**Background**
A small builder of factory automation wants a driverless tow tractor that pulls trains of carts between stations. Its customers move their lines often and refuse tape, magnets or reflectors, so the tractor must find its way by the building itself. An operator hitches a cart, picks a station and presses start.

**Goals**
- Tow 500 kg at 1 m/s on level concrete. Loaded carts need 125 N to roll and 410 N to start, also with hollows up to 8 mm deep in the floor.
- Withstand a cart's snatch of 1,800 N.
- Turn round without carts inside a 2.2 m circle.
- Navigate past goods stacked 1.25 m high.
- Work an 8-hour shift on one charge, moving 80% of the time, at a mean draw of 350 W.
- Let one person push a dead vehicle.
- Let a workshop exchange the drive without stripping the controls.

**Constraints**
- 30 vehicles a year.
- At most 1,350 mm long with its hitch, 650 mm wide and 1,650 mm high; at most 300 kg.
- Cart drawbars: eye for a 20 mm pin, up to 40 mm thick, 170 mm above the floor, 25 kg on the hitch, swinging 70° each way.
- 24 V, to suit existing chargers. Dry indoor use, IP20.
- ISO 3691-4 for driverless trucks and ISO 13850 for emergency stops.
- The controls bear a hand leaning with 300 N. A swinging cover locks open against a 100 N push at its edge.
- Material and bought units: at most €14,000 a vehicle.
- The firm has a general metal shop with machining, sheet work, welding and coating, and assembles electrics. Suppliers nearby offer castings, forgings, plastic mouldings, extrusions, gears, heat treatment, circuit boards and standard drive parts.

---

Positions are x across, y rearward from the nose and z above the floor, in mm.

**What the train asks of the floor contact**

1. *Pull.* The vehicle should weigh about 250 kg, so its own rolling takes 250 × 9.81 × 0.02 = 49 N, counted as 50 N. Starting needs 410 + 50 = 460 N at the tyre, and running 125 + 50 = 175 N. Grip matters more than power: at a friction of 0.5, the driven tyre must carry at least 920 N.

2. *Three wheels.* One driven and steered wheel stands in front (y 215), with two fixed wheels behind (y 830). Two driven wheels, steered by their speed difference, would need a second traction motor with gearbox, brake and safety encoder. One steered wheel needs a turntable and a gear pair instead, but only one large motor, drive and brake, which should cost less and so serves the price aim. Three wheels also stand on any floor without springs. The mass estimate puts about 1,550 N on the drive tyre. A drawbar's 25 kg, 175 mm behind the rear axle, takes 245 × 175/615 = 70 N off it, and the starting pull at 170 mm height another 410 × 170/615 = 113 N. That leaves 1,367 × 0.5 − 50 = 630 N of pull on a flat floor.

3. *Corners that may tip, but not lift the drive wheel.* Three wheels can roll over in a braked turn. A rigid front castor would take the drive wheel's load in a hollow, so each front corner has a soft one, 4 mm clear of the floor, with 60 N preload, 10 N/mm and 10 mm travel. Three 2 mm shims set the gap. One comes out for each 1.6 mm of tread wear.

**A wheel that drives and turns under a cabinet**

4. *Traction.* A 750 W, 2.4 N m motor with a 30:1 planetary gearbox gives 72 N m, about 66 after losses. On the 200 mm polyurethane tyre the start needs 460 × 0.1 = 46 N m. At 3,000 rpm the speed is 100 rpm × π × 0.2 m = 1.05 m/s. The gearbox sits inside the wheel hub and its output bearing, rated 5 kN, carries the wheel. The spring-applied brake gives 4 × 30 = 120 N m, more than the tyre can hold. A hand lever behind the door releases it by a Bowden cable.

5. *Steering by ±90°.* At 90° the vehicle turns about the middle of its rear axle, and its farthest point sweeps 2 × √(82² + 989²) = 1,985 mm. At 45° the circle would be 2.47 m, which is too large. The tyre is centred under the steering axis, so turning it at rest takes about 0.5 × 1,550 × 0.016 = 12 N m. A 200 W motor, a 40:1 gearhead and a 21:105 gear pair make 200:1, good for at least 60 N m at 90°/s. The motor's rear shaft end has a 6 mm hexagon socket for a hand crank, between its two plugs. A crossed-roller bearing holds the fork. The drive's moment, 775 N × 0.28 m = 217 N m, together with the wheel's load, uses about a tenth of its 50.9 kN static rating.

6. *Cables through the axis.* Slip rings would cost more and wear. The traction cables rise through the hollow king tube, pass a loose guide and loop into a clamp. With 560 mm free, a quarter turn twists them by 90/0.56 = 161° a metre; they are rated for 180°. The traction motor's cable loops no higher than 630 mm: 10 mm more, and the door's stay would touch it with the door about 10° open, where chafing could short it. Switches trip at 92° and buffers stop the flag at 94°.

7. *Out through the floor.* Everything steered hangs on one 12 mm drive plate, bolted up against two ledges with six M10 bolts. Two dowels locate it, one in a hole and one in a slot. It comes out downward and the cabinet stays in place.

**A shift's energy inside 650 by 1,350 mm**

8. *Battery.* 350 W × 8 h = 2.8 kWh. Lead-acid at half discharge would need 5.6 kWh, some 160 kg at 35 Wh/kg, and break the mass limit. Four standard lithium iron phosphate blocks of 12.8 V and 70 Ah hold 3.58 kWh and weigh 39 kg. Each is 9.8 kg with a handle. Two by two they take 456 × 276 mm, which leaves room before and behind them for fuses and contactors.

9. *Safe power.* An 80 A fuse, an isolator and two contactors in series feed the drives. Logic branches off ahead of the contactors, so position survives a stop.

**Seeing over goods and seeing legs**

10. *Mast.* The navigation scanner must look over 1.25 m and stay below 1.65 m. An arch of 6 mm steel puts its foot loads into the cabinet's side walls. A central post would bend the 2 mm roof. A welded rib along each edge stiffens the arch.

11. *Low scanner.* A safety scanner looks out between two steel guards. Its shelf hangs on the chassis, so the front panel lifts out without disturbing it. Nothing looks aft: reversing is manual only, with an enabling switch held. Nor does the low scanner see beside the flanks, which swing out in a turn on the spot: whether ISO 3691-4 asks for sensors there must be settled before release.

**Taking the snatch**

12. *Hitch.* A 20 mm pin stands in two 12 mm jaws, 50 mm apart. With the eye in the middle it sees 1,800 × 62/4 / 785 = 36 MPa. Four M12 bolts lead the pull into a 12 mm rear plate. Across the axle plates that plate, less two bolt holes, sees 900 N × 123 mm / 2,064 mm³ = 54 MPa.

**Making thirty a year**

- Chassis, fork, hitch and mast: laser-cut S235 plate, welded, with two sawn tubes in the chassis. Castings would need patterns, and light alloy would take weight off the drive tyre. Bores that must align are finished after welding.
- Covers: 2 mm DC01, laser-cut and folded, powder-coated. Folding needs no tools of its own, which also serves the price.
- Ring gear, king tube and hub: turned C45. Pinion and rear axles: 42CrMo4.
- Drive plate, steering flag and hitch, among others: zinc-plated. Backplate and castor shims: galvanised sheet.
- Bought: motors, gearboxes, bearings, wheels, castors, scanners, switches, contactors, battery blocks and fasteners.

**Putting it together**

1. Weld and coat the chassis; fit castors with shims, rear wheels and hitch.
2. Build the drive unit on the bench.
3. Wire the cabinet's backplate, fit it, and bolt the cabinet on from below.
4. Hoist the vehicle by its two lugs, set it on stands, and lift the drive unit in from below.
5. Fit door, console and mast.
6. Fit battery tray, power devices and rear box.
7. Fit scanner shelf, front panel, skirts and guards.
8. Lower in the battery, clamp it and close the lid; fit the hitch pin.

For service, the lid gives access to the battery, and the door to the electrics, the brake release and the steering motor's crank socket.

**Check against the brief**

- 500 kg at 1 m/s: met by calculation, 1.05 m/s on a new tyre and 1.00 m/s on one worn by 4.8 mm.
- 410 N to start: met by calculation, 630 N on a flat floor. A single 8 mm hollow is worst with the castor gap worn to 2 mm and the castors pointing forward, as after reversing: each then takes 145 N, and the pull is (1,367 − 381) × 0.5 − 50 = 443 N. Hence the castors' low preload: with 120 N each would take 205 N, and the pull would be (1,367 − 539) × 0.5 − 50 = 364 N. The 443 N are only 8% above the need, and all this rests on the mass estimate and a friction of 0.5: a loaded start in such a hollow is still to be tested. With a rear wheel in a second hollow it is missed: that side's castor goes in by 8 + 4 × 193/615 + 8 × 198/455 − 2 = 10.7 mm, past its travel, and its stop can lift the drive wheel. Shims of 1 mm, changed at a 3 mm gap, would keep it to 9.7 mm.
- 1,800 N snatch: met by calculation; highest stress found 54 MPa, against S235's yield of 235 MPa.
- Drawbar: met; 170 mm high, 50 mm gap, 70° each way.
- Turning circle: met, 1.99 m.
- View over 1.25 m: met; the scanner's window starts at 1,413 mm.
- Size: met; about 1,210 × 590 × 1,468 mm, over pin clip, side rails and scanner.
- 300 kg: 250 kg by estimate, to be weighed.
- Shift: 90% of 3.58 kWh lasts 9.2 h at 350 W. Aged blocks last 8 h down to 87% of their capacity, and must then be changed. The draw itself is to be tested.
- 24 V: met; 25.6 V nominal. The existing chargers are to be tested: they must suit lithium iron phosphate and give the pilot signal that closes the charge contactor.
- Drive exchange: met, from below, with the vehicle hoisted and the drive's leads unplugged in the cabinet and freed from clips and ducts.
- Pushing a dead vehicle: to be tested; the gearbox turns along. Dragging a wheel that stopped askew would take 0.5 × 1,550 = 775 N, so it is first cranked straight at the steering motor, through the door. From 90° that takes 200/4 = 50 turns; the tyre asks 12/200 = 0.06 N m of the crank, and the gears' drag comes on top. The crank must come with the vehicle; it isn't in the model yet.
- 300 N on the controls, IP20 and both standards: to be tested.
- 100 N on the open door: not met by calculation. It presses the stay with 100 × 545/56 = 970 N, and the slotted 3 mm bar, free to tilt at its ends, buckles at about 960 N. The stay must be thicker, on longer sleeves.
- €14,000: not costed; material and bought units must be priced before release. One traction axis, standard battery blocks and untooled sheet work serve it.

Weak spots: a hard stop in a tight turn rolls the vehicle onto a castor's stop, by 14 mm over 237 mm, or 3.4°. So the computer slows the vehicle to 0.25 m/s before the wheel turns in past 10°, watched by the safety controller; bends take longer. At that speed the vehicle alone carries 250 × 0.25²/2 = 7.8 J. Its mass centre lies 78 mm inside the line that it rolls over and is taken as 500 mm high, so the roll lifts it by 78 × sin 3.4° − 500 × (1 − cos 3.4°) = 3.7 mm, which takes 2,450 N × 3.7 mm = 9 J. A train's push comes on top, and up to 10° the vehicle still runs at full speed, where it alone carries 250 × 1²/2 = 125 J: hard stops, alone and with a full train, are still to be tested on both sides of that angle. If it tips, the limits of speed or angle must come down.

**Weak in hollows, unsteady in bends**

A loaded start in an 8 mm hollow and hard stops in bends, alone and with a full train, are still to be tested. Both hold up the release. So do the castor shims and the door's stay, which must change first, and the price and the question of sensors beside the flanks, which must be settled.

design.py (build123d, millimetres) builds the pieces and their assembly, and ends with product, the parts list, where each made piece names the folder of its shop programs. Its other words: bodies: what moves as one, the first standing still; joins: how the copies of a body hold; joints: a tree, each at 0 in the pose drawn; after: joints that move first; holds_by: the pair that keeps a setting, or hand, or load; stops: copies that meet at the end of a range; loops: pins that close a linkage; couples: gears, screws, belts and cables; rolls: how it runs on the floor; cables: drawn only; order: each copy with the way it comes from, and how far; show: about six seconds of the product at work; comes_out: pulls right out; along: threaded on before the wire is fixed; bends: pressed aside as the other moves; yearly: how many are made in a year; spec: the ratings, loads, sizes and flows of such a product; drives: what moves each axis; tools: tool points with their payload; unit: two parts of one bought reducer or screw. Part 1 of 6:

FILE: design.py
"""Tape-free navigation towing AGV: one steered drive wheel, two rear wheels, a scanner mast and a pin hitch.
x runs across, y from the nose to the hitch, z up. Flat pieces are drawn lying down and stood up in the assembly."""

import math
from functools import cache

from build123d import *


def sin(degrees):
    return math.sin(math.radians(degrees))


def cos(degrees):
    return math.cos(math.radians(degrees))


def tan(degrees):
    return math.tan(math.radians(degrees))


def ring(diameter, count, first=0):
    """Points evenly spaced on a pitch circle."""
    return [(diameter / 2 * cos(first + 360 * k / count), diameter / 2 * sin(first + 360 * k / count)) for k in range(count)]


def both(points):
    """Points and their twins on the other side of the centre line."""
    return [(side * x, y) for x, y in points for side in ((-1, 1) if x else (1,))]


def symmetric(half):
    """An outline from its right half."""
    return [*half, *[(-x, y) for x, y in reversed(half)]]


SIDES = (-1, 1)
CLEAR = {3: 3.4, 4: 4.5, 5: 5.5, 6: 6.6, 8: 9, 10: 11, 12: 13.5}  # clearance holes, ISO 273 medium
PITCH = {3: 0.5, 4: 0.7, 5: 0.8, 6: 1, 8: 1.25, 10: 1.5, 12: 1.75}
CLINCH_HOLE = {4: 5.4, 5: 6.4}
STANDOFF_HOLE = {3: 4.2, 6: 8.7}

# ---- Body
HALF = 270  # half the body's width
SKIN = 2  # covers
INSIDE = HALF - SKIN
SEAM_Y = 335  # where cabinet and battery box meet
TAIL_Y = 945
DECK_Z = 235  # the battery box stands here
BELT_Z = 352  # the cabinet stands here

# ---- Chassis
PLATE = 8
HEAVY = 12
FRAME_IN = HALF - PLATE
FRAME_Z = 45  # lower edge
BAY_Y = (SKIN + PLATE, SEAM_Y - PLATE)  # drive bay
REAR_Y = TAIL_Y - HEAVY
FRONT_Z = 157  # lower edge of the front wall
SERVICE_WINDOW = (430, 130, 252)  # width, height, centre height
CROSS_TUBE, CROSS_WALL, CROSS_Y = 40, 3, (460, 720)
VENT_HOLE = 6
DRIVE_Z = 290  # underside of the drive plate, which is bolted up against two ledges and comes out downward
DRIVE_TOP = DRIVE_Z + HEAVY
LEDGE_X, LEDGE_WING, LEDGE_TOP = 204, (140, 103), DRIVE_TOP + HEAVY  # inner edge, and the wing over a castor
LEDGE_BOLTS, LEDGE_DOWEL = [(219, y) for y in (125, 212, 300)], (219, 168)
DOWEL_SLIP, DOWEL_SLOT = 8.05, 12  # the ledges' dowels enter a slip hole and a slot of the drive plate, so their pitch may be 2 mm off
NOSE_CABLE, LEDGE_CABLE, BUSH_D = (154, 27), (248, 312), 16
LEDGE_CLIP_X, LEDGE_CLIP_Y = 214, (80, 255)
CLIP_REACH, CLIP_D, CLIP_T = 14, 12, 1.2
FOOT_X, FOOT_BAR, FOOT_WASHER = 238, (26, 200), 1.6  # inner edge of the cabinet's feet, and the tapped bar on each
FOOT_BOLTS, FOOT_ACCESS = [(248, y) for y in (120, 200, 280)], 18  # driven from below, through notches in the drive ledges
CASTOR_AT, CASTOR_LIFT, CASTOR_TRAVEL, CASTOR_PRELOAD, CASTOR_RATE = (198, 44), 4, 10, 60, 10  # N and N/mm
SHIM_T, SHIMS = 2, 3  # they set each castor's gap; one comes out for every 1.6 mm that the drive tyre's tread loses
CASTOR_TOP = FRONT_Z - SHIMS * SHIM_T
CASTOR_D, CASTOR_W, CASTOR_TRAIL, CASTOR_PLATE, CASTOR_PLATE_T = 75, 25, 22, 66, 5
CASTOR_Z, CASTOR_SCREWS = CASTOR_LIFT + CASTOR_D / 2, both([(25, -25), (25, 25)])
CASTOR_BRACKET = [(LEDGE_WING[0], BAY_Y[0]), (FRAME_IN, BAY_Y[0]), (FRAME_IN, 80), (166, 80), (LEDGE_WING[0], 42)]
JACK_PAD, JACK_PAD_Y = (29, 50), (160, 700)  # for a toe jack or stands: under the frame's edge, and lower than skirts and guard
JACK_PAD_X = HALF - 1 - JACK_PAD[0] / 2
# Two lifting lugs stand under the lid, for a four-leg sling of 1.2 m or more. The centre of mass lies below and between their eyes,
# with or without battery or drive unit.
LUG_X, LUG_STEM, LUG_EYES, LUG_EYE_Z, LUG_EYE_D, LUG_R = 225, 60, (385, 520), 545, 20, 25  # for 1 t shackles

# ---- Rear wheels and hitch
REAR_WHEEL_D, REAR_TREAD, REAR_HUB, REAR_RIM, REAR_BOSS, REAR_WALL = 150, 50, 60, 130, 57, 6
REAR_SEAT, REAR_BEARING = 47, 14  # 6204 bearings
AXLE_Y, AXLE_Z = 830, REAR_WHEEL_D / 2
AXLE_BORE, AXLE_D, AXLE_L = 20, 19.98, 100  # g6 in 6204 bearings
SPACER_L, SPACER_D, SPACER_BORE, WHEEL_PLAY = 4, 28, 20.2, 0.5
AXLE_PLATE_X = FRAME_IN - REAR_HUB - 2 * (SPACER_L + WHEEL_PLAY) - PLATE  # its inner face
REAR_WHEEL_X = FRAME_IN - WHEEL_PLAY - SPACER_L - REAR_HUB / 2
AXLE_END_X = HALF - 0.5 - AXLE_L
KEEPER = (64, 24, 5)  # the plate that holds an axle by its slot
KEEPER_SLOT, KEEPER_FLAT, KEEPER_PITCH = 5.3, 6, 40
KEEPER_Z = AXLE_Z + KEEPER_FLAT + 0.2 + KEEPER[1] / 2
KEEPER_SCREWS = [(AXLE_Y + side * KEEPER_PITCH / 2, KEEPER_Z) for side in SIDES]
HITCH_Z, HITCH_Y, HITCH_GAP = 170, 1005, 50
HITCH_PLATE, JAW_W, JAW_R = (164, 110), 80, 32
HITCH_BOLTS = both([(62, HITCH_Z - 32), (62, HITCH_Z + 32)])
PIN_D, PIN_HOLE, PIN_L, PIN_HEAD_D, PIN_HEAD_H = 20, 21, 122, 32, 20  # for a 20 mm tow eye
PIN_CLIP_AT, PIN_CLIP_HOLE, PIN_CLIP_OUT, KNOB_D, KNOB_STUD = 104, 4.5, 70, 40, 10  # a finger passes between clip and jaw
PIN_Z = HITCH_Z + HITCH_GAP / 2 + HEAVY
STRAP_SCREWS = both([(150, 70)])

# ---- Steered drive wheel
STEER_Y, STEER_RANGE = 215, 90
WHEEL_D, WHEEL_W, TYRE_BORE, TYRE_BAND = 200, 70, 140, 152
WHEEL_Z = WHEEL_D / 2
HUB_D, HUB_BORE, HUB_LIP_D, HUB_LIP, HUB_WEB, HUB_EYE = 140.08, 124, 146, 3, 15, 30  # pressed into the tyre
HUB_KNURL = 30  # length of the straight knurl next to the lip
OUTPUT_D, OUTPUT_SEAT = 63, 3  # the gearbox's output flange
WHEEL_BOLTS = ring(50, 8)
HUB_FACE = -WHEEL_W / 2 - HUB_LIP
LEG_X, LEG_W = 40, 140  # wheel side of the fork's leg
GEARBOX_X = LEG_X + HEAVY
GEARBOX_D, GEARBOX_FLANGE_D, GEARBOX_FLANGE, TRACTION_RATIO = 90, 132, 20, 30
GEARBOX_NOSE = GEARBOX_X - HUB_FACE - HUB_WEB
GEARBOX_BOLTS = ring(108, 8, 22.5)
MOTOR_X = GEARBOX_X + GEARBOX_FLANGE
MOTOR_SQUARE, MOTOR_D, MOTOR_L, MOTOR_FLANGE, MOTOR_PILOT = 100, 96, 68, 8, 80
MOTOR_BOLTS = ring(115, 4, 45)
MOTOR_GLAND, GLAND_LEAN = (85, 47), 15  # where its lead leaves: above the axis, and behind the flange; it leans toward the fork's leg
BRAKE_X = MOTOR_X + MOTOR_L
BRAKE_D, BRAKE_L, BRAKE_FLANGE, BRAKE_DISC, BRAKE_PLATE, BRAKE_GAP = 87, 42.3, 6, 6, 5, 0.2
BRAKE_BOLTS = ring(72, 3, 30)
BRAKE_BORE, BRAKE_OUTLET = 25, (9, 48, 37)  # centred on the motor's rear spigot
RELEASE_PIVOT, RELEASE_EYE, RELEASE_SWING = 26, (-28, 100), 7  # the brake's hand release, pulled by a Bowden cable
ENCODER_PLATE, ENCODER_EYE, ENCODER_SCREWS = 4, 12, ring(46, 2)
ENCODER_X, ENCODER_L, TETHER_T = BRAKE_X + BRAKE_L + ENCODER_PLATE, 16, 0.5
# The fork's cables lie round the motor's, which is on the steering axis: three 10 mm2 cores of 6 mm in a sleeve. All are rated for 180 degrees of twist a metre.
CORES = {"release": ((-13, 0), 5), "motor": ((0, 0), 14.5), "brake": ((13, -4.5), 6), "encoder": ((13, 4.5), 6)}  # place in the clamp, diameter
GRIP, GRIP_SCREWS, GRIP_WINDOW = (78, 22, 16), both([(33, 0)]), (48, 20)  # the clamp at each end of their twisting length
LEG_WINDOW_Z, TYRE_GUARD_Z, TYRE_GUARD_X, TYRE_GUARD_T = 224, 207, -42, 4  # they cross the tyre above a guard plate
BRIDGE_T, BRIDGE_X, BRIDGE_W, BRIDGE_TOP = 4, (-184, -150, 32), 84, 560  # carries a loose guide on the axis, and the upper clamp
LOOP_END, LOOP_TOP, LOOP_OVER = (-115, -12), 630, 30  # from the guide they loop over, clear of the door's stay, and down into that clamp: 560 mm free, 161 degrees a metre
BRIDGE_SCREWS = [(-172, LOOP_END[1] + side * 24) for side in SIDES]
LEVER_AT, LEVER_SCREWS, LEVER_FOOT, LEVER_SOCKET = (-92, -90), both([(30, 0)]), 4, (-19, -16, 105)  # brake release, behind the door
LEVER_PIVOT, LEVER_L, LEVER_REST, LEVER_SWING = 75, 110, 20, 45
PLATE_CLIP = (-194, 55)
FORK_Z, FORK_D = 245, 190  # underside and diameter of the fork's top
FORK_BOLTS = ring(156, 6, 30)
FORK_DOWEL, GEAR_DOWEL, FLAG_DOWEL = (-78, 0), ring(97, 1, 90)[0], (0, 34)  # each clocks one joint from fork to flag
DOWEL_L, GEAR_DOWEL_L, GEAR_DOWEL_HOLE = 20, 12, 6.1  # its hole in the king tube leaves the centring to the pilot
FORK_DOWEL_HOLE, FLAG_DOWEL_HOLE = 8.2, 6.2  # in ring gear and flag; they too leave the centring to the king tube
GUSSET, GUSSET_Y = (50, 45), 50
MODULE, GEAR_TEETH, PINION_TEETH, BACKLASH = 2, 105, 21, 0.08  # backlash off each wheel
GEAR_Z = FORK_Z + HEAVY
GEAR_H, GEAR_WEB, GEAR_RECESS, GEAR_SINK, GEAR_SINK_D = 26, 10, 174, 5.5, 10
KING_BORE, KING_PILOT, KING_PILOT_L, KING_FLANGE_D, KING_FLANGE, KING_L = 48, 66, 17, 112, 4, 34
PILOT_PLAY = 0.03
TURNTABLE_BORE, TURNTABLE_D, TURNTABLE_H, TURNTABLE_SINK = 80, 165, 22, 5.4  # crossed roller bearing RU124
INNER_BOLTS, OUTER_BOLTS = ring(97, 10), ring(148, 10)
TURNTABLE_Z = GEAR_Z + GEAR_WEB + KING_FLANGE
TURNTABLE_SEAT_D = TURNTABLE_D + 0.15
TURNTABLE_SEAT = TURNTABLE_Z + TURNTABLE_H - DRIVE_Z
DRIVE_PLATE_X, DRIVE_PLATE_Y, DRIVE_PLATE_EYE = 234, (14, 323), 128
DRIVE_NOTCH = (LEDGE_WING[0] - 3, LEDGE_WING[1] + 3)  # passes the castors
PINION_BEARING = -45  # where the pinion stands, seen from the steering axis
PINION_AT = ring(MODULE * (GEAR_TEETH + PINION_TEETH), 1, PINION_BEARING)[0]
PINION_TURN = PINION_BEARING * (1 + GEAR_TEETH / PINION_TEETH) + 180 + 180 / PINION_TEETH
PINION_W, PINION_L, PINION_HUB, PINION_BORE, PINION_KEY, PINION_KEYWAY = 22, 35, 32, 20, 6, 12.8  # keyway DIN 6885
GEARHEAD_D, GEARHEAD_L, GEARHEAD_PILOT, GEARHEAD_SHOULDER, STEER_RATIO = 80, 95, 80, 6, 40
GEARHEAD_SQUARE, GEARHEAD_FLANGE, GEARHEAD_BOLTS = 90, 8, ring(100, 4, 45)  # screwed down from above
SERVO_BOLTS = ring(70, 4, 45)  # 60 mm servo flange
PINION_Z = DRIVE_TOP - GEARHEAD_SHOULDER - PINION_L
SERVO_SQUARE, SERVO_L, SERVO_PLUG_X = 60, 100, 20
CRANK_SHAFT, CRANK_KEY, CRANK_SINK = 12, 6, 1  # the motor's rear shaft end, just below its top, with a hexagon socket for a hand crank
TRACTION_SHAFT, SERVO_SHAFT, SHAFT_KEY_L, SHAFT_KEY_Z = (19, 6), (14, 5), 20, -15  # motor shafts and their DIN 6885 keys
FLAG_Z = TURNTABLE_Z + KING_L
FLAG_T, FLAG_W, FLAG_R, FLAG_HUB = 5, 30, 108, 88
FLAG_BOLTS, FLAG_THREAD, FLAG_DOWEL_IN = ring(68, 8, 22.5), 10, 8
SPIGOT_D, SPIGOT_L = 54, 8.5  # centres flag and encoder ring on the king tube
ANGLE_RING_D, ANGLE_RING_H, READER_SCREWS = 90, 8, both([(14, -92)])
ANGLE_RING_BORE, ANGLE_RING_LIP = 44, 4
STOP_D, STOP_H, STOP_R, STOP_ANGLE = 16, 14, 89, 94  # the flag meets a stop 4 degrees past the range
STOP_BEARING = STOP_ANGLE + math.degrees(math.asin((FLAG_W + STOP_D) / 2 / STOP_R))
STOPS = both([(STOP_R * sin(STOP_BEARING), STOP_R * cos(STOP_BEARING))])
LIMIT_R, LIMIT_PITCH, LIMIT_H, LIMIT_GAP, LIMIT_ANGLE = 123, 26, 12, 2, 92  # the flag's edge trips a switch 2 degrees past the range
LIMIT_BEARING = LIMIT_ANGLE + math.degrees(math.asin(FLAG_W / 2 / FLAG_R))
LIMIT_SCREWS = both([(LIMIT_R * sin(LIMIT_BEARING) + off * cos(LIMIT_BEARING), LIMIT_R * cos(LIMIT_BEARING) - off * sin(LIMIT_BEARING))
                     for off in (-LIMIT_PITCH / 2, LIMIT_PITCH / 2)])

# ---- Nose
PANEL_SCREWS = both([(0, 339), (243, 339), (243, 202)])
PANEL_Z, PANEL_RELIEF = 143, 5  # its lower edge, and its gap round the nose decks' welds
NOSE_DECK_Z, NOSE_DECK_X, NOSE_DECK_L, NOSE_DECK_CUT, NOSE_DECK_R = FRONT_Z - HEAVY, 150, 42, 32, 10
NOSE_DECK_LAP = 4  # under the frame's front wall
NOSE_SCREWS = both([(168, -24), (228, -24)])
SHELF_T, SHELF_Z, SHELF_X, SHELF_END, SHELF_NOSE = 3, 108, 146, 242, (122, -94)
LOW_SCANNER_Y, LOW_SCANNER, LOW_SCANNER_BASE, LOW_SCANNER_H = -68, 60, 38, 86
LOW_PLATE, LOW_PLATE_EARS, LOW_PLATE_T = (LOW_SCANNER, 84), (100, 52), 4
LEVEL_GAP, LEVEL_STUDS, LEVEL_STUD_L = 4, both([(40, -16), (40, 16)]), 20  # the plate is clamped between nuts on four studs, which tilt it 2 degrees each way
LEVEL_NUT_H, LEVEL_WASHER = 2.5, (5.3, 10, 1)  # ISO 4035 and ISO 7089
LOW_SCANNER_SCREWS = both([(22, 12)])
HEADLAMP_X, HEADLAMP_Y, HEADLAMP_Z, HEADLAMP_D, HEADLAMP_L = 98, -64, 160, 78, 40
HEADLAMP_FOOT = 22  # behind its face
SHELF_CLIP, SHELF_CLIP_D = (-60, -12), 6  # holds the scanner's lead

# ---- Guards, skirts and rails
SKIRT_T, GUARD_T, GUARD_R = 3, 5, 10
GUARD_X = HALF + SKIRT_T + GUARD_T
GUARD_CORNER_Y, GUARD_FRONT_X, GUARD_ANGLE = -22, 82, 35
GUARD_FRONT_Y = GUARD_CORNER_Y - (GUARD_X - GUARD_FRONT_X) * tan(GUARD_ANGLE)
UPPER_GUARD = dict(low=233, high=363, front=340, back=318, slot=306)
LOWER_GUARD = dict(low=38, high=166, front=152, back=163, slot=112)
GUARD_SLOT, GUARD_SLOT_AT, GUARD_SLOT_TILT = (142, 17), 121, -6
GUARD_EYE_D, GUARD_EYE_Z = 72, 288
GUARD_DIP, GUARD_DIP_D = [(64, LOWER_GUARD["front"]), (34, 122)], 56  # a vee with a round notch in its floor
GUARD_NOTCH = (299, 266)  # round the lower rail
GUARD_HEEL = [(LOWER_GUARD["back"], 90), (144, LOWER_GUARD["low"])]
UPPER_SCREWS = [(47, 340), (152, 340), (306, 340), (47, 250), (152, 250), (265, 250)]
LOWER_SCREWS = [(148, 146), (148, 110), (107, 57)]
PACKER_RIM, PACKER_Y = 10, 25
SKIRT_Z = (35, 213)
SKIRT_FRONT = [(230, SKIRT_Z[1]), (184, 125), (160, 125), (160, 160), (20, 160), (20, FRAME_Z), (160, FRAME_Z), (170, SKIRT_Z[0])]
SKIRT_NOTCH_Y = 915
SKIRT_SCREWS = [(446, 64), (804, 64), (226, 182), (446, 203), (804, 203)]
STRIP_Y, STRIP_Z, STRIP_L, STRIP_W, STRIP_BASE, STRIP_H = 570, 184, 550, 16, 6, 10
STRIP_SCREWS, STRIP_LEAD, STRIP_HOLE = (-210, 0, 210), -258, 10  # along the strip
RAIL, RAIL_WALL, RAIL_R, RAIL_END_Y = 25, 2.5, 3, 927
UPPER_RAIL_Z, UPPER_RAIL_L, LOWER_RAIL_Z, LOWER_RAIL_L = 562, 600, 250, 620
PLUG_CAP = 4
RIVET_HOLE, RIVET_HEAD, RIVET_THREAD = 7, 8.2, (4.3, 9.8)  # M5 rivet nuts, flush in the rail's inner wall

# ---- Battery box
BOX_Y, BOX_L = (SEAM_Y + TAIL_Y) / 2, TAIL_Y - SEAM_Y
BOX_TOP, BOX_FOOT_X, BOX_BOLT_X = 598, 241, 252
BOX_BOLTS, RAIL_SCREWS = (-270, 0, 270), (-250, 0, 250)  # from the box's middle
LID_Z, LID_DROP, LID_PLAY, LID_SCREWS, LID_SCREW_Z = 603, 27, 0.3, (-208, 208), 586
TIE = 25
ISOLATOR_AT, ISOLATOR_D, SOCKET_AT, SOCKET_D = (-70, 510), 30, (110, 510), 36
PENDANT_AT, PENDANT_D, SOCKET_PILOT = (200, 510), 22, 16
PANEL_KEYS, PANEL_PLAY = {ISOLATOR_D: (6, 19), SOCKET_D: (6, 22), PENDANT_D: (3.2, 13)}, 0.4  # by barrel: width and reach of the notch for its lug
REAR_STOP_AT = (0, 540)  # a second emergency stop, over the hitch
BATTERY, BATTERY_Y, POST_X, POST_H = (228, 138, 210), 700, 78, 12
BATTERIES = [(sx * BATTERY[0] / 2, BATTERY_Y + sy * BATTERY[1] / 2) for sy in SIDES for sx in SIDES]
BATTERY_HANDLE, BATTERY_PLUG_Y, BATTERY_PLUG_H = (112, 20, 42, 10), 50, 8  # length, width, height, bar
TRAY_H, PAD_T, PAD_HOLE, SIDE_PAD = 30, 5, 16, (100, 20)
TRAY = [2 * (size + PAD_T + SKIN) for size in BATTERY[:2]]
TRAY_SCREWS = both([(140, -100), (140, 100)])
BATTERY_Z = DECK_Z + SKIN + PAD_T
BATTERY_TOP = BATTERY_Z + BATTERY[2]
CLAMP_T, CLAMP_W, CLAMP_H, CLAMP_L, ROD_Y, ROD_L = 3, 44, 20, 350, 158, 245
ROD_AT = [(0, BATTERY_Y + side * ROD_Y) for side in SIDES]
DEVICE_FOOT, DEVICE_PITCH, PANEL_DEPTH, PANEL_STUD_X = 6, 80, 38, 15
CONTACTOR, FUSE = (60, 64, (-18, 18), (0,)), (28, 30, (-22, 22), ())  # width, height, studs, plugs
MINUS_BAR, RESISTOR, MONITOR = (24, 24, (-24, -8, 8, 24), ()), (20, 16, (-22, 22), ()), (36, 30, (-22, 22), (-25, -15, -5, 5, 15, 25, 5, -15))
FRONT_PLUGS = 6  # a device's further plugs look aft
DEVICES = {"Steering fuse": ((-170, 410), FUSE), "Second contactor": ((-60, 410), CONTACTOR), "First contactor": ((60, 410), CONTACTOR), "Minus bar": ((170, 410), MINUS_BAR),
           "Precharge resistor": ((-60, 500), RESISTOR), "Logic fuse": ((60, 500), FUSE), "Battery monitor": ((170, 500), MONITOR),
           "Main fuse": ((-130, 895), FUSE), "Charge fuse": ((-10, 895), FUSE), "Charge contactor": ((115, 900), CONTACTOR)}  # on the deck
DEVICE_SCREWS = [(x + side * DEVICE_PITCH / 2, y) for (x, y), _ in DEVICES.values() for side in SIDES]
BOX_DUCT, BOX_DUCT_Y, BOX_DUCT_Z = (150, 40, 25), (550, 730), 330  # length, width, depth; on the right wall

# ---- Cabinet: s runs up the leaning front or up the console, n stands out of it
LEAN, FACE_L, SLOPE = 19, 408, 33
FACE = Plane((0, 0, BELT_Z), x_dir=(1, 0, 0), z_dir=(0, -cos(LEAN), sin(LEAN)))
DESK = Plane(FACE.from_local_coords((0, FACE_L, 0)), x_dir=(1, 0, 0), z_dir=(0, -sin(SLOPE), cos(SLOPE)))
SILL_S, BROW_S, DOOR_GAP, DOOR_DEPTH = 23, 384, 3, 17
BROW_TOP = FACE_L - SKIN / sin(90 - LEAN - SLOPE)
DOOR_H, DOOR_S = BROW_S - SILL_S - 2 * DOOR_GAP, (BROW_S + SILL_S) / 2
DOOR_SET_IN = 1  # at the latch edge
JAMB_N = -21  # the door frame's face
JAMB_H, OPENING, OPENING_R = 378, (464, 290), 26
STIFFENER, STIFFENER_WALL, STIFFENER_OUT = 12, 1.5, 10  # square tube inside the door, so far outside the opening
STIFFENER_X, STIFFENER_S, STIFFENER_R = (size + STIFFENER_OUT for size in (OPENING[0] / 2, OPENING[1] / 2, OPENING_R))
GASKET_W, GASKET_H, GASKET_WALL = 9, 9.5, 1.5  # hollow sponge, squeezed to 7: 70 N all round
HINGE_D, HINGE_L, HINGE_PIN, HINGE_LIFT, HINGE_RING = 12, 60, 7, 22, 1
HINGE_S, DOOR_SWING = (90, 317), 110
HINGE_X, HINGE_N = HALF + HINGE_D / 2 - 0.15, -DOOR_DEPTH - DOOR_GAP / 2
STAY_PIVOT, STAY_PIN = (190, -13), (105, -38)  # (x, n) on the door and in the cabinet
STAY_W, STAY_T, STAY_SLOT, STAY_SLEEVE, STAY_SLEEVE_L, STAY_WASHER = 18, 3, 8.4, 8, 4, (15, 1.2)
STAY_MOUNT, STAY_LUG_L, STAY_RAIL_W = 6, 30, 30  # thickness and sizes of its two mounts
STAY_S = STIFFENER_S - STIFFENER / 2 - STAY_MOUNT  # their underside, from the door's middle
STAY_ARM = Vector(STAY_PIVOT) - Vector(HINGE_X, HINGE_N)
STAY_SHUT, STAY_OPEN = (Vector(STAY_PIN) - Vector(HINGE_X, HINGE_N) - STAY_ARM.rotate(Axis.Z, -swing) for swing in (0, DOOR_SWING))
STAY_L = round(STAY_OPEN.length - (STAY_SLOT - STAY_SLEEVE) / 2, 1)  # the slot's end stops the door past its dead centre
STAY_DROP = 5  # there the door's weight slides the sleeve so far aside, behind a shoulder; a finger pushes the stay free
LATCH_X, LATCH, LATCH_CUT, LATCH_PIVOT, LATCH_LIFT = -197, (28, 86), (22, 72), 22, 14
SOUNDER, SOUNDER_T, SOUNDER_D, SOUNDER_DEPTH, SOUNDER_SEAT = 78, 8, 62, 38, 5
SOUNDER_SCREWS = both([(31, -31), (31, 31)])
CROWN_X, CROWN_Z, SHOULDER_Z, ROOF_PITCH = 145, 834, 805, 20
SHOULDER_X = CROWN_X + (CROWN_Z - SHOULDER_Z) / tan(ROOF_PITCH)
UNDER_X = CROWN_X - SKIN * tan(ROOF_PITCH / 2)
CONSOLE_S = (CROWN_Z - SKIN - DESK.origin.Z + SKIN * cos(SLOPE)) / sin(SLOPE)  # where the console meets the roof
CONSOLE_CORNER_S = CONSOLE_S - (HALF - UNDER_X) * tan(ROOF_PITCH) / sin(SLOPE)
CONSOLE_PLAY = 0.3  # off the roof's edge
CONSOLE_SCREWS = both([(0, 12), (180, 12), (258, 43), (200, 122), (61, 164)])
CONSOLE_OPENING = [(235, 24), (235, 80), (165, 138), (78, 150)]
SWITCH_HOLE, SWITCH_NOTCH = 22.3, (3.2, 12.95)  # IEC 60947-5-1, D22
SWITCHES = {"Key switch": (-190, 58), "Reset button": (-140, 58), "Mode selector": (-140, 113),
            "Start button": (140, 58), "Horn button": (190, 58), "Emergency stop": (140, 113)}
SCREEN_S, SCREEN, SCREEN_GLASS, SCREEN_CUT, SCREEN_DEPTH = 88, (132, 106), (82, 64), (112.5, 77), 36
LEGEND_W, LEGEND_S, LEGEND_T = 28, 24, 0.8
ROOF_GUSSET = (46, 18)
CONSOLE_BRACKET_X, CONSOLE_BRACKET_S, CONSOLE_BRACKET_Z = 85, 152, 770  # they prop the console's upper edge
GLAND_AT, GLAND_D = (249, 287), 25
GROMMETS, GROMMET_D = both([(170, 378)]), 40
FAN_Z, FAN, FAN_T, FAN_EYE = 772, 80, 25, 76
FILTER_T, MAT_T, GRILLE_T = 6, 3, 2
FAN_SCREWS = both([(71.5 / 2, FAN_Z + side * 71.5 / 2) for side in SIDES])
VENTS, VENT = both([(150, 738 + 10 * k) for k in range(6)]), (80, 4)

# ---- Electrical backplate: (x, height)
BACKPLATE_W, BACKPLATE_Z, BACKPLATE_STANDOFF = 456, (404, 725), 12
BACKPLATE_Y = SEAM_Y - BACKPLATE_STANDOFF - SKIN
BACKPLATE_SCREWS = both([(207, 414), (212, 655)])
UNIT_Z, UNIT_FOOT = 495, 4
UNITS = {"Traction drive": (-70, (100, 140, 48)), "Steering drive": (40, (76, 118, 36)), "Computer": (160, (110, 140, 52))}
DIN_Z, DIN_L, DIN_W, DIN_H, DIN_SCREWS = 680, 400, 35, 7.5, (-193, 8, 175)  # EN 60715 rail
MODULES = {"Safety controller": (-120, (135, 80, 70)), "Network switch": (-20, (45, 80, 66)),
           "DC converter": (50, (70, 80, 100)), "Fuse terminals": (150, (100, 60, 60))}
DUCT, DUCT_Z, DUCT_WALL, DUCT_SLOT, DUCT_PITCH = (440, 25, 60), 602, 1.5, 12, 20  # length, width, depth; its slots face the plugs
RISER, RISER_X, RISER_Z = (150, 25, 80), 245, 495  # a duct up the back wall on each side
BOARD_X, BOARD, BOARD_T, BOARD_STANDOFF = -176, (90, 130), 1.6, 12
BOARD_HOLES, BOARD_HOLE = both([(40, -60), (40, 60)]), 3.2
BOARD_PLUGS = {**{name: (-37, 45 - 15 * k) for k, name in enumerate(("spot", "fan", "sounder", "left strip", "right strip", "left lamp", "right lamp"))},
               **{name: (37, 45 - 15 * k) for k, name in enumerate(("mode", "start", "horn"))}, "serial": (37, -10), "supply": (-10, 57)}

# ---- Mast
MAST_T, MAST_Y, MAST_FOOT_Z, MAST_KNEE_Z, MAST_TOP_Z = 6, (212, 313), 572, 1132, 1284
MAST_X = HALF + MAST_T
MAST_TOP_X = MAST_X - (MAST_TOP_Z - MAST_KNEE_Z)  # the shoulders rise at 45 degrees
MAST_TOE, MAST_TOE_R = [(171, MAST_FOOT_Z), (MAST_Y[0], 783)], 8
MAST_SCREWS = [(197, 590), (298, 590), (230, 692), (298, 692)]
MAST_PAD_RIM = 14
MAST_SLOT_Y, MAST_SLOT_W, MAST_SLOT_Z, MAST_SLOT_UP = 261, 38, 961, 171
RIB_W, RIB_Z = 14, 807
CLIP_Y = GLAND_AT[1]
CLIP_Z, CLIP_UP = (868, 982, 1096), (55, 120, 185)  # on the leg, and up the shoulder
ANTENNA_AT, ANTENNA_HOLE, ANTENNA_H = (-86, 290), 8, 100
CRADLE_T, CRADLE_X, CRADLE_H, CRADLE_Y, CRADLE_RAKE = 4, 64, 82, (217, 323), 10
CRADLE_SCREWS = both([(40, 240), (40, 297)])
CRADLE_SLOTS, CRADLE_SLOT_Z, CRADLE_SLOT_L = (254, 297), 1330, 44
BRACKET_T, BRACKET_Y, BRACKET_Z, BRACKET_SCREW_Z = 5, (240, 322), (1328, 1405), 1342
CHEEK_PLAY = 0.5  # a side, for the coat and the bends; the screws draw the cheeks in
BRACKET_X = CRADLE_X - CRADLE_T - CHEEK_PLAY
SCANNER_LUG = BRACKET_X - BRACKET_T - CHEEK_PLAY
SCANNER_SCREWS = [(286, 1389), (252, 1375)]
SCANNER_Y, SCANNER_Z, SCANNER_W, SCANNER_DEEP, SCANNER_BODY, SCANNER_H = 247, 1316, 102, 106, 89, 152
SCANNER_SEAM, HOOD_SCREWS = 68, ring(86, 6, 0)[3:] + [(43, 0)]
SPOT_AT, SPOT, SPOT_L, SPOT_TILT = (0, 234, 1192), (140, 90), 74, 18
YOKE_T, YOKE_W, YOKE_L, YOKE_H, YOKE_Y, YOKE_PIVOT_Z = 3, 40, 44, 29, 276, 1260
YOKE_WASHER = 1  # a friction washer on each side of the lamp's lug, as squeezed; it takes up coat and bend
YOKE_X = YOKE_W / 2 + YOKE_WASHER + YOKE_T
YOKE_SCREWS = [(0, YOKE_Y + side * 11) for side in SIDES]


# ======== Helpers
def holes(d, points):
    """Round holes in the open sketch."""
    with Locations(*points):
        Circle(d / 2, mode=Mode.SUBTRACT)


def between(u0, u1, v0, v1, mode=Mode.ADD, r=0):
    """A rectangle in the open sketch, by its edges."""
    with Locations(((u0 + u1) / 2, (v0 + v1) / 2)):
        if r:
            RectangleRounded(abs(u1 - u0), abs(v1 - v0), r, mode=mode)
        else:
            Rectangle(abs(u1 - u0), abs(v1 - v0), mode=mode)


def round_at(sketch, points, r):
    """Rounds the corners of a sketch that lie at these points."""
    fillet([sketch.vertices().sort_by_distance((*p, 0))[0] for p in points], r)


def folded(points, t):
    """Section of a folded sheet. The points run along one face, the metal lies to their left, and the inside radius is t."""
    path = [Vector(p) for p in points]
    ways = [(b - a).normalized() for a, b in zip(path, path[1:])]
    lefts = [Vector(-w.Y, w.X) for w in ways]
    other = [p + (a + b) * (t / (1 + a.dot(b))) for p, a, b in zip(path, [lefts[0], *lefts], [*lefts, lefts[-1]])]
    with BuildSketch() as section:
        Polygon(*path, *reversed(other), align=None)
        for p, q, a, b in zip(path[1:], other[1:], ways, ways[1:]):
            outer, inner = (p, q) if a.cross(b).Z > 0 else (q, p)
            round_at(section, [(inner.X, inner.Y)], t)
            round_at(section, [(outer.X, outer.Y)], 2 * t)
    return section.sketch


def turned(profile):
    """Revolves an outline of (radius, z) about z in the open part."""
    with BuildSketch(Plane.XZ) as section:
        Polygon(*profile, align=None)
    revolve(section.sketch, axis=Axis.Z)


def bores(d, points, z0, z1):
    """Upright holes from z0 to z1 in the open part."""
    with Locations(*[(x, y, (z0 + z1) / 2) for x, y in points]):
        Cylinder(d / 2, abs(z1 - z0), mode=Mode.SUBTRACT)


def boss(d, z0, z1, points=((0, 0),)):
    """Upright rounds from z0 to z1 in the open part."""
    with Locations(*[(x, y, (z0 + z1) / 2) for x, y in points]):
        Cylinder(d / 2, abs(z1 - z0))


def block(x0, x1, y0, y1, z0, z1, mode=Mode.ADD):
    """A box in the open part, by its faces."""
    with Locations(((x0 + x1) / 2, (y0 + y1) / 2, (z0 + z1) / 2)):
        Box(abs(x1 - x0), abs(y1 - y0), abs(z1 - z0), mode=mode)


def across(y):
    """The plane (x, z) at y; it faces the nose."""
    return Plane.XZ.offset(-y)


def along(x):
    """The plane (y, z) at x; it faces +x."""
    return Plane.YZ.offset(x)


def on_face(s, n=0):
    """(y, z) of a point on the cabinet's leaning front."""
    return tuple(FACE.from_local_coords((0, s, n)))[1:]


def on_desk(s, n=0):
    """(y, z) of a point on the console."""
    return tuple(DESK.from_local_coords((0, s, n)))[1:]


def spur_teeth(teeth):
    """Involute spur wheel, 20 degrees, with a tooth on +x."""
    pitch = MODULE * teeth / 2
    base, tip, root = pitch * cos(20), pitch + MODULE, pitch - 1.25 * MODULE
    involute = lambda r: math.degrees(math.sqrt(max((r / base) ** 2 - 1, 0)) - math.acos(min(base / r, 1)))
    half = lambda r: math.degrees((math.pi * MODULE / 2 - BACKLASH) / (2 * pitch)) + involute(pitch) - involute(r)
    flank = [(r, half(r)) for r in (root + 0.3 * MODULE, pitch - 0.35 * MODULE, pitch + 0.3 * MODULE, tip)]
    foot = (root, flank[0][1] + math.degrees(0.2 * MODULE / root))
    edges = []
    for k in range(teeth):
        at = lambda r, a: Vector(r * cos(360 * k / teeth + a), r * sin(360 * k / teeth + a))
        for side in SIDES:
            edges += [Edge.make_line(at(foot[0], side * foot[1]), at(flank[0][0], side * flank[0][1])), Edge.make_spline([at(r, side * a) for r, a in flank])]
        edges += [Edge.make_three_point_arc(at(tip, -flank[-1][1]), at(tip, 0), at(tip, flank[-1][1])),
                  Edge.make_three_point_arc(at(*foot), at(root, 180 / teeth), at(root, 360 / teeth - foot[1]))]
    with BuildSketch() as wheel:
        add(Face(Wire.combine(edges)[0]))
    return wheel.sketch


# ======== Chassis: laser-cut plate and two tubes, welded
STRIP_HOLES = [(STRIP_Y + along_strip, STRIP_Z) for along_strip in (*STRIP_SCREWS, STRIP_LEAD)]


@cache
def make_frame_side():
    with BuildPart() as plate:
        with BuildSketch():
            Polygon((SKIN, FRAME_Z), (TAIL_Y, FRAME_Z), (TAIL_Y, DECK_Z), (SEAM_Y, DECK_Z), (SEAM_Y, BELT_Z), (SKIN, BELT_Z), align=None)
            holes(6, UPPER_SCREWS + LOWER_SCREWS + SKIRT_SCREWS)  # M6
            holes(STRIP_HOLE, STRIP_HOLES)
            holes(AXLE_BORE, [(AXLE_Y, AXLE_Z)])
        extrude(amount=PLATE)
    return plate.part


def make_frame_front():
    width, height, middle = SERVICE_WINDOW
    with BuildPart() as plate:
        with BuildSketch():
            between(-FRAME_IN, FRAME_IN, FRONT_Z, BELT_Z)
            with Locations((0, middle)):
                RectangleRounded(width, height, 15, mode=Mode.SUBTRACT)
            holes(5, PANEL_SCREWS)  # M5
        extrude(amount=PLATE)
    return plate.part


def make_bulkhead():
    with BuildPart() as plate:
        with BuildSketch():
            between(-FRAME_IN, FRAME_IN, DECK_Z - PLATE, BELT_Z)
        extrude(amount=PLATE)
    return plate.part


def make_deck():
    with BuildPart() as plate:
        with BuildSketch():
            between(-FRAME_IN, FRAME_IN, SEAM_Y, REAR_Y)
            holes(6, both([(BOX_BOLT_X, BOX_Y + y) for y in BOX_BOLTS]) + [(x, BATTERY_Y + y) for x, y in TRAY_SCREWS] + DEVICE_SCREWS)  # M6
            holes(8, ROD_AT)  # M8
        extrude(amount=PLATE)
    return plate.part


def make_frame_rear():
    with BuildPart() as plate:
        with BuildSketch():
            between(-FRAME_IN, FRAME_IN, FRAME_Z, DECK_Z)
            holes(12, HITCH_BOLTS)  # M12
            holes(6, STRAP_SCREWS)  # M6
        extrude(amount=HEAVY)
    return plate.part


@cache
def make_cross_tube():
    with BuildPart() as tube:
        with BuildSketch(Plane.YZ):
            RectangleRounded(CROSS_TUBE, CROSS_TUBE, 2 * CROSS_WALL)
            RectangleRounded(CROSS_TUBE - 2 * CROSS_WALL, CROSS_TUBE - 2 * CROSS_WALL, CROSS_WALL, mode=Mode.SUBTRACT)
        extrude(amount=FRAME_IN, both=True)
        bores(VENT_HOLE, [(0, 0)], -CROSS_TUBE / 2, 0)
    return tube.part


@cache
def make_axle_plate():
    front = CROSS_Y[1] + CROSS_TUBE / 2
    with BuildPart() as plate:
        with BuildSketch():
            Polygon((front, DECK_Z - PLATE), (front, DECK_Z - PLATE - 2 * CROSS_TUBE), (AXLE_Y - CROSS_TUBE, FRAME_Z), (REAR_Y, FRAME_Z), (REAR_Y, DECK_Z - PLATE), align=None)
            holes(AXLE_BORE, [(AXLE_Y, AXLE_Z)])
            holes(6, KEEPER_SCREWS)  # M6
        extrude(amount=PLATE)
    return plate.part


@cache
def make_drive_ledge():
    (wing_x, wing_y), (front, back) = LEDGE_WING, BAY_Y
    with BuildPart() as plate:
        with BuildSketch() as outline:
            Polygon((wing_x, front), (FRAME_IN, front), (FRAME_IN, back), (LEDGE_X, back), (LEDGE_X, wing_y), (wing_x, wing_y), align=None)
            round_at(outline, [(LEDGE_X, wing_y), (wing_x, wing_y)], 8)
            holes(10, LEDGE_BOLTS)  # M10
            holes(8, [LEDGE_DOWEL])
            holes(BUSH_D, [NOSE_CABLE, LEDGE_CABLE])
            for x, y in FOOT_BOLTS:
                between(x - FOOT_ACCESS / 2, HALF, y - FOOT_ACCESS / 2, y + FOOT_ACCESS / 2, Mode.SUBTRACT, 5)
            holes(4, [(LEDGE_CLIP_X + CLIP_REACH, y) for y in LEDGE_CLIP_Y])  # M4
        extrude(amount=HEAVY / 2, both=True)
    return plate.part


@cache
def make_cabinet_ledge():
    with BuildPart() as plate:
        with BuildSketch():
            between(FOOT_X - 3, FRAME_IN, *BAY_Y)
            holes(CLEAR[8] + 1, FOOT_BOLTS)
        extrude(amount=PLATE / 2, both=True)
    return plate.part


@cache
def make_castor_bracket():
    with BuildPart() as plate:
        with BuildSketch():
            Polygon(*CASTOR_BRACKET, align=None)
            holes(6, [(CASTOR_AT[0] + x, CASTOR_AT[1] + y) for x, y in CASTOR_SCREWS])  # M6
            holes(BUSH_D, [NOSE_CABLE])
        extrude(amount=HEAVY / 2, both=True)
    return plate.part


@cache
def make_castor_shim():
    with BuildPart() as shim:
        with BuildSketch():
            RectangleRounded(CASTOR_PLATE, CASTOR_PLATE, 8)
            holes(CLEAR[6], CASTOR_SCREWS)
        extrude(amount=SHIM_T)
    return shim.part


@cache
def make_nose_deck():
    """Reaches forward from the chassis, and carries one end of the scanner's shelf."""
    back, front = SKIN + NOSE_DECK_LAP, -NOSE_DECK_L
    with BuildPart() as plate:
        with BuildSketch() as outline:
            Polygon((NOSE_DECK_X, back), (NOSE_DECK_X, front), (FRAME_IN - NOSE_DECK_CUT, front), (FRAME_IN, front + NOSE_DECK_CUT * tan(GUARD_ANGLE)), (FRAME_IN, back), align=None)
            round_at(outline, [(NOSE_DECK_X, front)], NOSE_DECK_R)
            holes(CLEAR[5], NOSE_SCREWS[1::2])
        extrude(amount=HEAVY / 2, both=True)
    return plate.part


@cache
def make_jack_pad():
    with BuildPart() as pad:
        with BuildSketch():
            RectangleRounded(*JACK_PAD, 4)
        extrude(amount=HEAVY)
    return pad.part


@cache
def make_lifting_lug():
    """Its head reaches forward over the wiring."""
    front, back, top, chin = LUG_EYES[0] - LUG_R, LUG_EYES[1] + LUG_R, LUG_EYE_Z + LUG_R, LUG_EYE_Z - LUG_R
    corners = [(back, top), (front, top), (front, chin), (back - LUG_STEM, chin - 2 * LUG_R)]
    with BuildPart() as lug:
        with BuildSketch() as outline:
            Polygon((back - LUG_STEM, DECK_Z), (back, DECK_Z), *corners, align=None)
            round_at(outline, corners, LUG_R - 5)
            holes(LUG_EYE_D, [(y, LUG_EYE_Z) for y in LUG_EYES])
        extrude(amount=HEAVY)
    return lug.part


# ======== Rear axles and hitch
AXLE_PROFILE = [(0, 0), (AXLE_D / 2 - 1, 0), (AXLE_D / 2, 1), (AXLE_D / 2, AXLE_L - 1), (AXLE_D / 2 - 1, AXLE_L), (0, AXLE_L)]
AXLE_SLOT_Z = AXLE_PLATE_X - AXLE_END_X - KEEPER[2] / 2


@cache
def make_rear_axle():
    with BuildPart() as axle:
        turned(AXLE_PROFILE)
        block(-AXLE_D, AXLE_D, KEEPER_FLAT, AXLE_D, AXLE_SLOT_Z - KEEPER_SLOT / 2, AXLE_SLOT_Z + KEEPER_SLOT / 2, Mode.SUBTRACT)  # for the keeper
    return axle.part


SPACER_PROFILE = [(SPACER_BORE / 2, 0), (SPACER_D / 2, 0), (SPACER_D / 2, SPACER_L - 0.5), (SPACER_D / 2 - 0.5, SPACER_L),
                  (SPACER_BORE / 2 + 0.5, SPACER_L), (SPACER_BORE / 2, SPACER_L - 0.5)]


@cache
def make_wheel_spacer():
    with BuildPart() as spacer:
        turned(SPACER_PROFILE)
    return spacer.part


@cache
def make_axle_keeper():
    with BuildPart() as plate:
        with BuildSketch():
            RectangleRounded(*KEEPER[:2], 3)
            holes(CLEAR[6], ring(KEEPER_PITCH, 2))
        extrude(amount=KEEPER[2])
    return plate.part


def make_hitch_plate():
    with BuildPart() as plate:
        with BuildSketch():
            with Locations((0, HITCH_Z)):
                RectangleRounded(*HITCH_PLATE, 8)
            holes(CLEAR[12], HITCH_BOLTS)
        extrude(amount=HEAVY)
    return plate.part


@cache
def make_hitch_jaw():
    root = TAIL_Y + HEAVY - HITCH_Y
    with BuildPart() as jaw:
        with BuildSketch() as outline:
            between(-JAW_W / 2, JAW_W / 2, root, JAW_R)
            round_at(outline, both([(JAW_W / 2, JAW_R)]), JAW_R)
            holes(PIN_HOLE, [(0, 0)])
        extrude(amount=HEAVY)
    return jaw.part


PIN_PROFILE = [(0, -PIN_L), (PIN_D / 2 - 3, -PIN_L), (PIN_D / 2, 8 - PIN_L), (PIN_D / 2, 0), (PIN_HEAD_D / 2 - 1, 0), (PIN_HEAD_D / 2, 1),
               (PIN_HEAD_D / 2, PIN_HEAD_H - 1), (PIN_HEAD_D / 2 - 1, PIN_HEAD_H), (0, PIN_HEAD_H)]
PIN_THREAD = KNOB_STUD + 3


def make_hitch_pin():
    with BuildPart() as pin:
        turned(PIN_PROFILE)
        bores(8, [(0, 0)], PIN_HEAD_H - PIN_THREAD, PIN_HEAD_H)  # M8
        bores(8 - PITCH[8], [(0, 0)], PIN_HEAD_H - PIN_THREAD - 3, PIN_HEAD_H)
        with Locations(across(0).location * Pos(0, -PIN_CLIP_AT)):
            Cylinder(PIN_CLIP_HOLE / 2, PIN_HEAD_D, mode=Mode.SUBTRACT)
    return pin.part


# ======== Drive unit, drawn about the steering axis
DRIVE_BOLTS = [(x, y - STEER_Y) for x, y in both(LEDGE_BOLTS)]
DRIVE_DOWELS = [(x, y - STEER_Y) for x, y in both([LEDGE_DOWEL])]
GEARHEAD_HOLES = [(PINION_AT[0] + x, PINION_AT[1] + y) for x, y in GEARHEAD_BOLTS]

def make_drive_plate():
    front, back = (y - STEER_Y for y in DRIVE_PLATE_Y)
    notch_x, notch_y = DRIVE_NOTCH[0], DRIVE_NOTCH[1] - STEER_Y
    with BuildPart() as plate:
        with BuildSketch() as outline:
            Polygon(*symmetric([(notch_x, front), (notch_x, notch_y), (DRIVE_PLATE_X, notch_y), (DRIVE_PLATE_X, back)]), align=None)
            fillet(outline.vertices(), 8)
            holes(DRIVE_PLATE_EYE, [(0, 0)])
            holes(GEARHEAD_PILOT, [PINION_AT])
            holes(CLEAR[10], DRIVE_BOLTS)
            holes(DOWEL_SLIP, DRIVE_DOWELS[:1])
            with Locations(DRIVE_DOWELS[1]):
                SlotOverall(DOWEL_SLOT, DOWEL_SLIP, mode=Mode.SUBTRACT)
            holes(8, STOPS)  # M8
            holes(6, GEARHEAD_HOLES + BRIDGE_SCREWS)  # M6
            holes(5, OUTER_BOLTS + [(LEVER_AT[0] + x, LEVER_AT[1] + y) for x, y in LEVER_SCREWS])  # M5
            holes(4, LIMIT_SCREWS + READER_SCREWS + [(PLATE_CLIP[0] + CLIP_REACH, PLATE_CLIP[1])])  # M4
        extrude(amount=HEAVY)
        bores(TURNTABLE_SEAT_D, [(0, 0)], 0, TURNTABLE_SEAT)  # seat of the turntable bearing
    return plate.part


def make_cable_bridge():
    """Guides the fork's cables on the steering axis and grips them at the end of their loop, so that they don't twist at their plugs."""
    toe, post, tip = BRIDGE_X
    under = BRIDGE_TOP - BRIDGE_T
    with BuildPart() as bridge:
        with BuildSketch(across(LOOP_END[1])):
            add(folded([(toe, DRIVE_TOP), (post + BRIDGE_T, DRIVE_TOP), (post + BRIDGE_T, under), (tip, under)], BRIDGE_T))
        extrude(amount=BRIDGE_W / 2, both=True)
        with BuildSketch(Plane.XY.offset(under)):
            Circle(ANGLE_RING_BORE / 2)  # for the guide, a bush like the king tube's
            with Locations(LOOP_END):
                SlotOverall(*GRIP_WINDOW, rotation=90)
        extrude(amount=BRIDGE_T, mode=Mode.SUBTRACT)
        bores(5, [(LOOP_END[0] + y, LOOP_END[1] + x) for x, y in GRIP_SCREWS], under, BRIDGE_TOP)  # M5
        bores(CLEAR[6], BRIDGE_SCREWS, DRIVE_TOP, DRIVE_TOP + BRIDGE_T)
    return bridge.part


GEAR_TIP = MODULE * (GEAR_TEETH + 2) / 2
GEAR_PROFILE = [(KING_PILOT / 2, 0), (GEAR_TIP, 0), (GEAR_TIP, GEAR_H), (GEAR_RECESS / 2 + 1, GEAR_H), (GEAR_RECESS / 2, GEAR_H - 1),
                (GEAR_RECESS / 2, GEAR_WEB), (KING_PILOT / 2 + 1, GEAR_WEB), (KING_PILOT / 2, GEAR_WEB - 1)]


def make_ring_gear():
    with BuildPart() as gear:
        extrude(spur_teeth(GEAR_TEETH), amount=GEAR_H)
        with BuildSketch(Plane.XZ):
            Polygon((0, 0), GEAR_PROFILE[0], *reversed(GEAR_PROFILE[3:]), (0, GEAR_H), align=None)  # bore, and room for the bearing
        revolve(axis=Axis.Z, mode=Mode.SUBTRACT)
        bores(CLEAR[5], INNER_BOLTS, 0, GEAR_WEB)
        bores(GEAR_SINK_D, INNER_BOLTS, 0, GEAR_SINK)
        bores(8, FORK_BOLTS, 0, GEAR_WEB)  # M8
        bores(FORK_DOWEL_HOLE, [FORK_DOWEL], 0, GEAR_WEB)
        bores(6, [GEAR_DOWEL], 0, GEAR_WEB)
    return gear.part


PINION_TIP = MODULE * (PINION_TEETH + 2) / 2
PINION_PROFILE = [(PINION_BORE / 2, 0), (PINION_TIP, 0), (PINION_TIP, PINION_W), (PINION_HUB / 2, PINION_W), (PINION_HUB / 2, PINION_L - 1),
                  (PINION_HUB / 2 - 1, PINION_L), (PINION_BORE / 2 + 0.5, PINION_L), (PINION_BORE / 2, PINION_L - 0.5)]


def make_pinion():
    with BuildPart() as pinion:
        turned(PINION_PROFILE)
        extrude(spur_teeth(PINION_TEETH), amount=PINION_L, mode=Mode.INTERSECT)
        block(0, PINION_KEYWAY, -PINION_KEY / 2, PINION_KEY / 2, 0, PINION_L, Mode.SUBTRACT)
    return pinion.part


KING_LOW, KING_HIGH, KING_SPIGOT = (KING_PILOT - PILOT_PLAY) / 2, (TURNTABLE_BORE - 0.02) / 2, (SPIGOT_D - PILOT_PLAY) / 2
KING_TOP = KING_L + SPIGOT_L
KING_PROFILE = [(KING_BORE / 2 + 2, -KING_FLANGE - KING_PILOT_L), (KING_LOW - 1, -KING_FLANGE - KING_PILOT_L), (KING_LOW, 1 - KING_FLANGE - KING_PILOT_L),
                (KING_LOW, -KING_FLANGE), (KING_FLANGE_D / 2, -KING_FLANGE), (KING_FLANGE_D / 2, 0), (KING_HIGH, 0), (KING_HIGH, KING_L - 1),
                (KING_HIGH - 1, KING_L), (KING_SPIGOT, KING_L), (KING_SPIGOT, KING_TOP - 0.5), (KING_SPIGOT - 0.5, KING_TOP),
                (KING_BORE / 2 + 1, KING_TOP), (KING_BORE / 2, KING_TOP - 1), (KING_BORE / 2, 2 - KING_FLANGE - KING_PILOT_L)]


def make_king_tube():
    """The hollow steering shaft: it centres fork, gear, bearing, flag and encoder ring, and the motor's cables rise through it."""
    with BuildPart() as tube:
        turned(KING_PROFILE)
        bores(CLEAR[5], INNER_BOLTS, -KING_FLANGE, 0)
        bores(5, FLAG_BOLTS, KING_L - FLAG_THREAD, KING_L)  # M5
        bores(5 - PITCH[5], FLAG_BOLTS, KING_L - FLAG_THREAD - 3, KING_L)
        bores(GEAR_DOWEL_HOLE, [GEAR_DOWEL], -KING_FLANGE, 0)
        bores(6, [FLAG_DOWEL], KING_L - FLAG_DOWEL_IN - 1, KING_L)
    return tube.part


def make_steering_flag():
    with BuildPart() as flag:
        with BuildSketch():
            between(-FLAG_W / 2, FLAG_W / 2, 0, FLAG_R + 1)
            Circle(FLAG_R, mode=Mode.INTERSECT)  # the tip keeps one gap to the limit switches
            Circle(FLAG_HUB / 2)
            holes(SPIGOT_D, [(0, 0)])
            holes(FLAG_DOWEL_HOLE, [FLAG_DOWEL])
            holes(CLEAR[5], FLAG_BOLTS)
        extrude(amount=FLAG_T)
    return flag.part


def make_fork_top():
    with BuildPart() as plate:
        with BuildSketch():
            Circle(FORK_D / 2)
            holes(KING_PILOT, [(0, 0)])
            holes(CLEAR[8], FORK_BOLTS)
            holes(8, [FORK_DOWEL])
        extrude(amount=HEAVY)
    return plate.part


def make_fork_leg():
    middle = LEG_WINDOW_Z - WHEEL_Z
    with BuildPart() as plate:
        with BuildSketch():
            Circle(LEG_W / 2)
            between(-LEG_W / 2, LEG_W / 2, 0, FORK_Z - WHEEL_Z)
            with Locations((0, middle)):
                SlotOverall(*GRIP_WINDOW, mode=Mode.SUBTRACT)
            holes(5, [(x, middle + y) for x, y in GRIP_SCREWS])  # M5
            holes(GEARBOX_D, [(0, 0)])
            holes(CLEAR[5], GEARBOX_BOLTS)
        extrude(amount=HEAVY)
    return plate.part


@cache
def make_fork_gusset():
    reach, drop = GUSSET
    with BuildPart() as plate:
        with BuildSketch():
            Polygon((-8, 0), (-reach, 0), (-reach, -8), (-8, -drop), (0, -drop), (0, -8), align=None)  # the corner is cut for the weld
        extrude(amount=PLATE)
    return plate.part


def make_tyre_guard():
    """Lies between the tyre and the cables."""
    with BuildPart() as plate:
        with BuildSketch() as outline:
            between(TYRE_GUARD_X, LEG_X, 10 - GUSSET_Y, GUSSET_Y - 10)
            round_at(outline, [(TYRE_GUARD_X, side * (GUSSET_Y - 10)) for side in SIDES], 15)
        extrude(amount=TYRE_GUARD_T)
    return plate.part


HUB_FLOOR = HUB_FACE + HUB_WEB
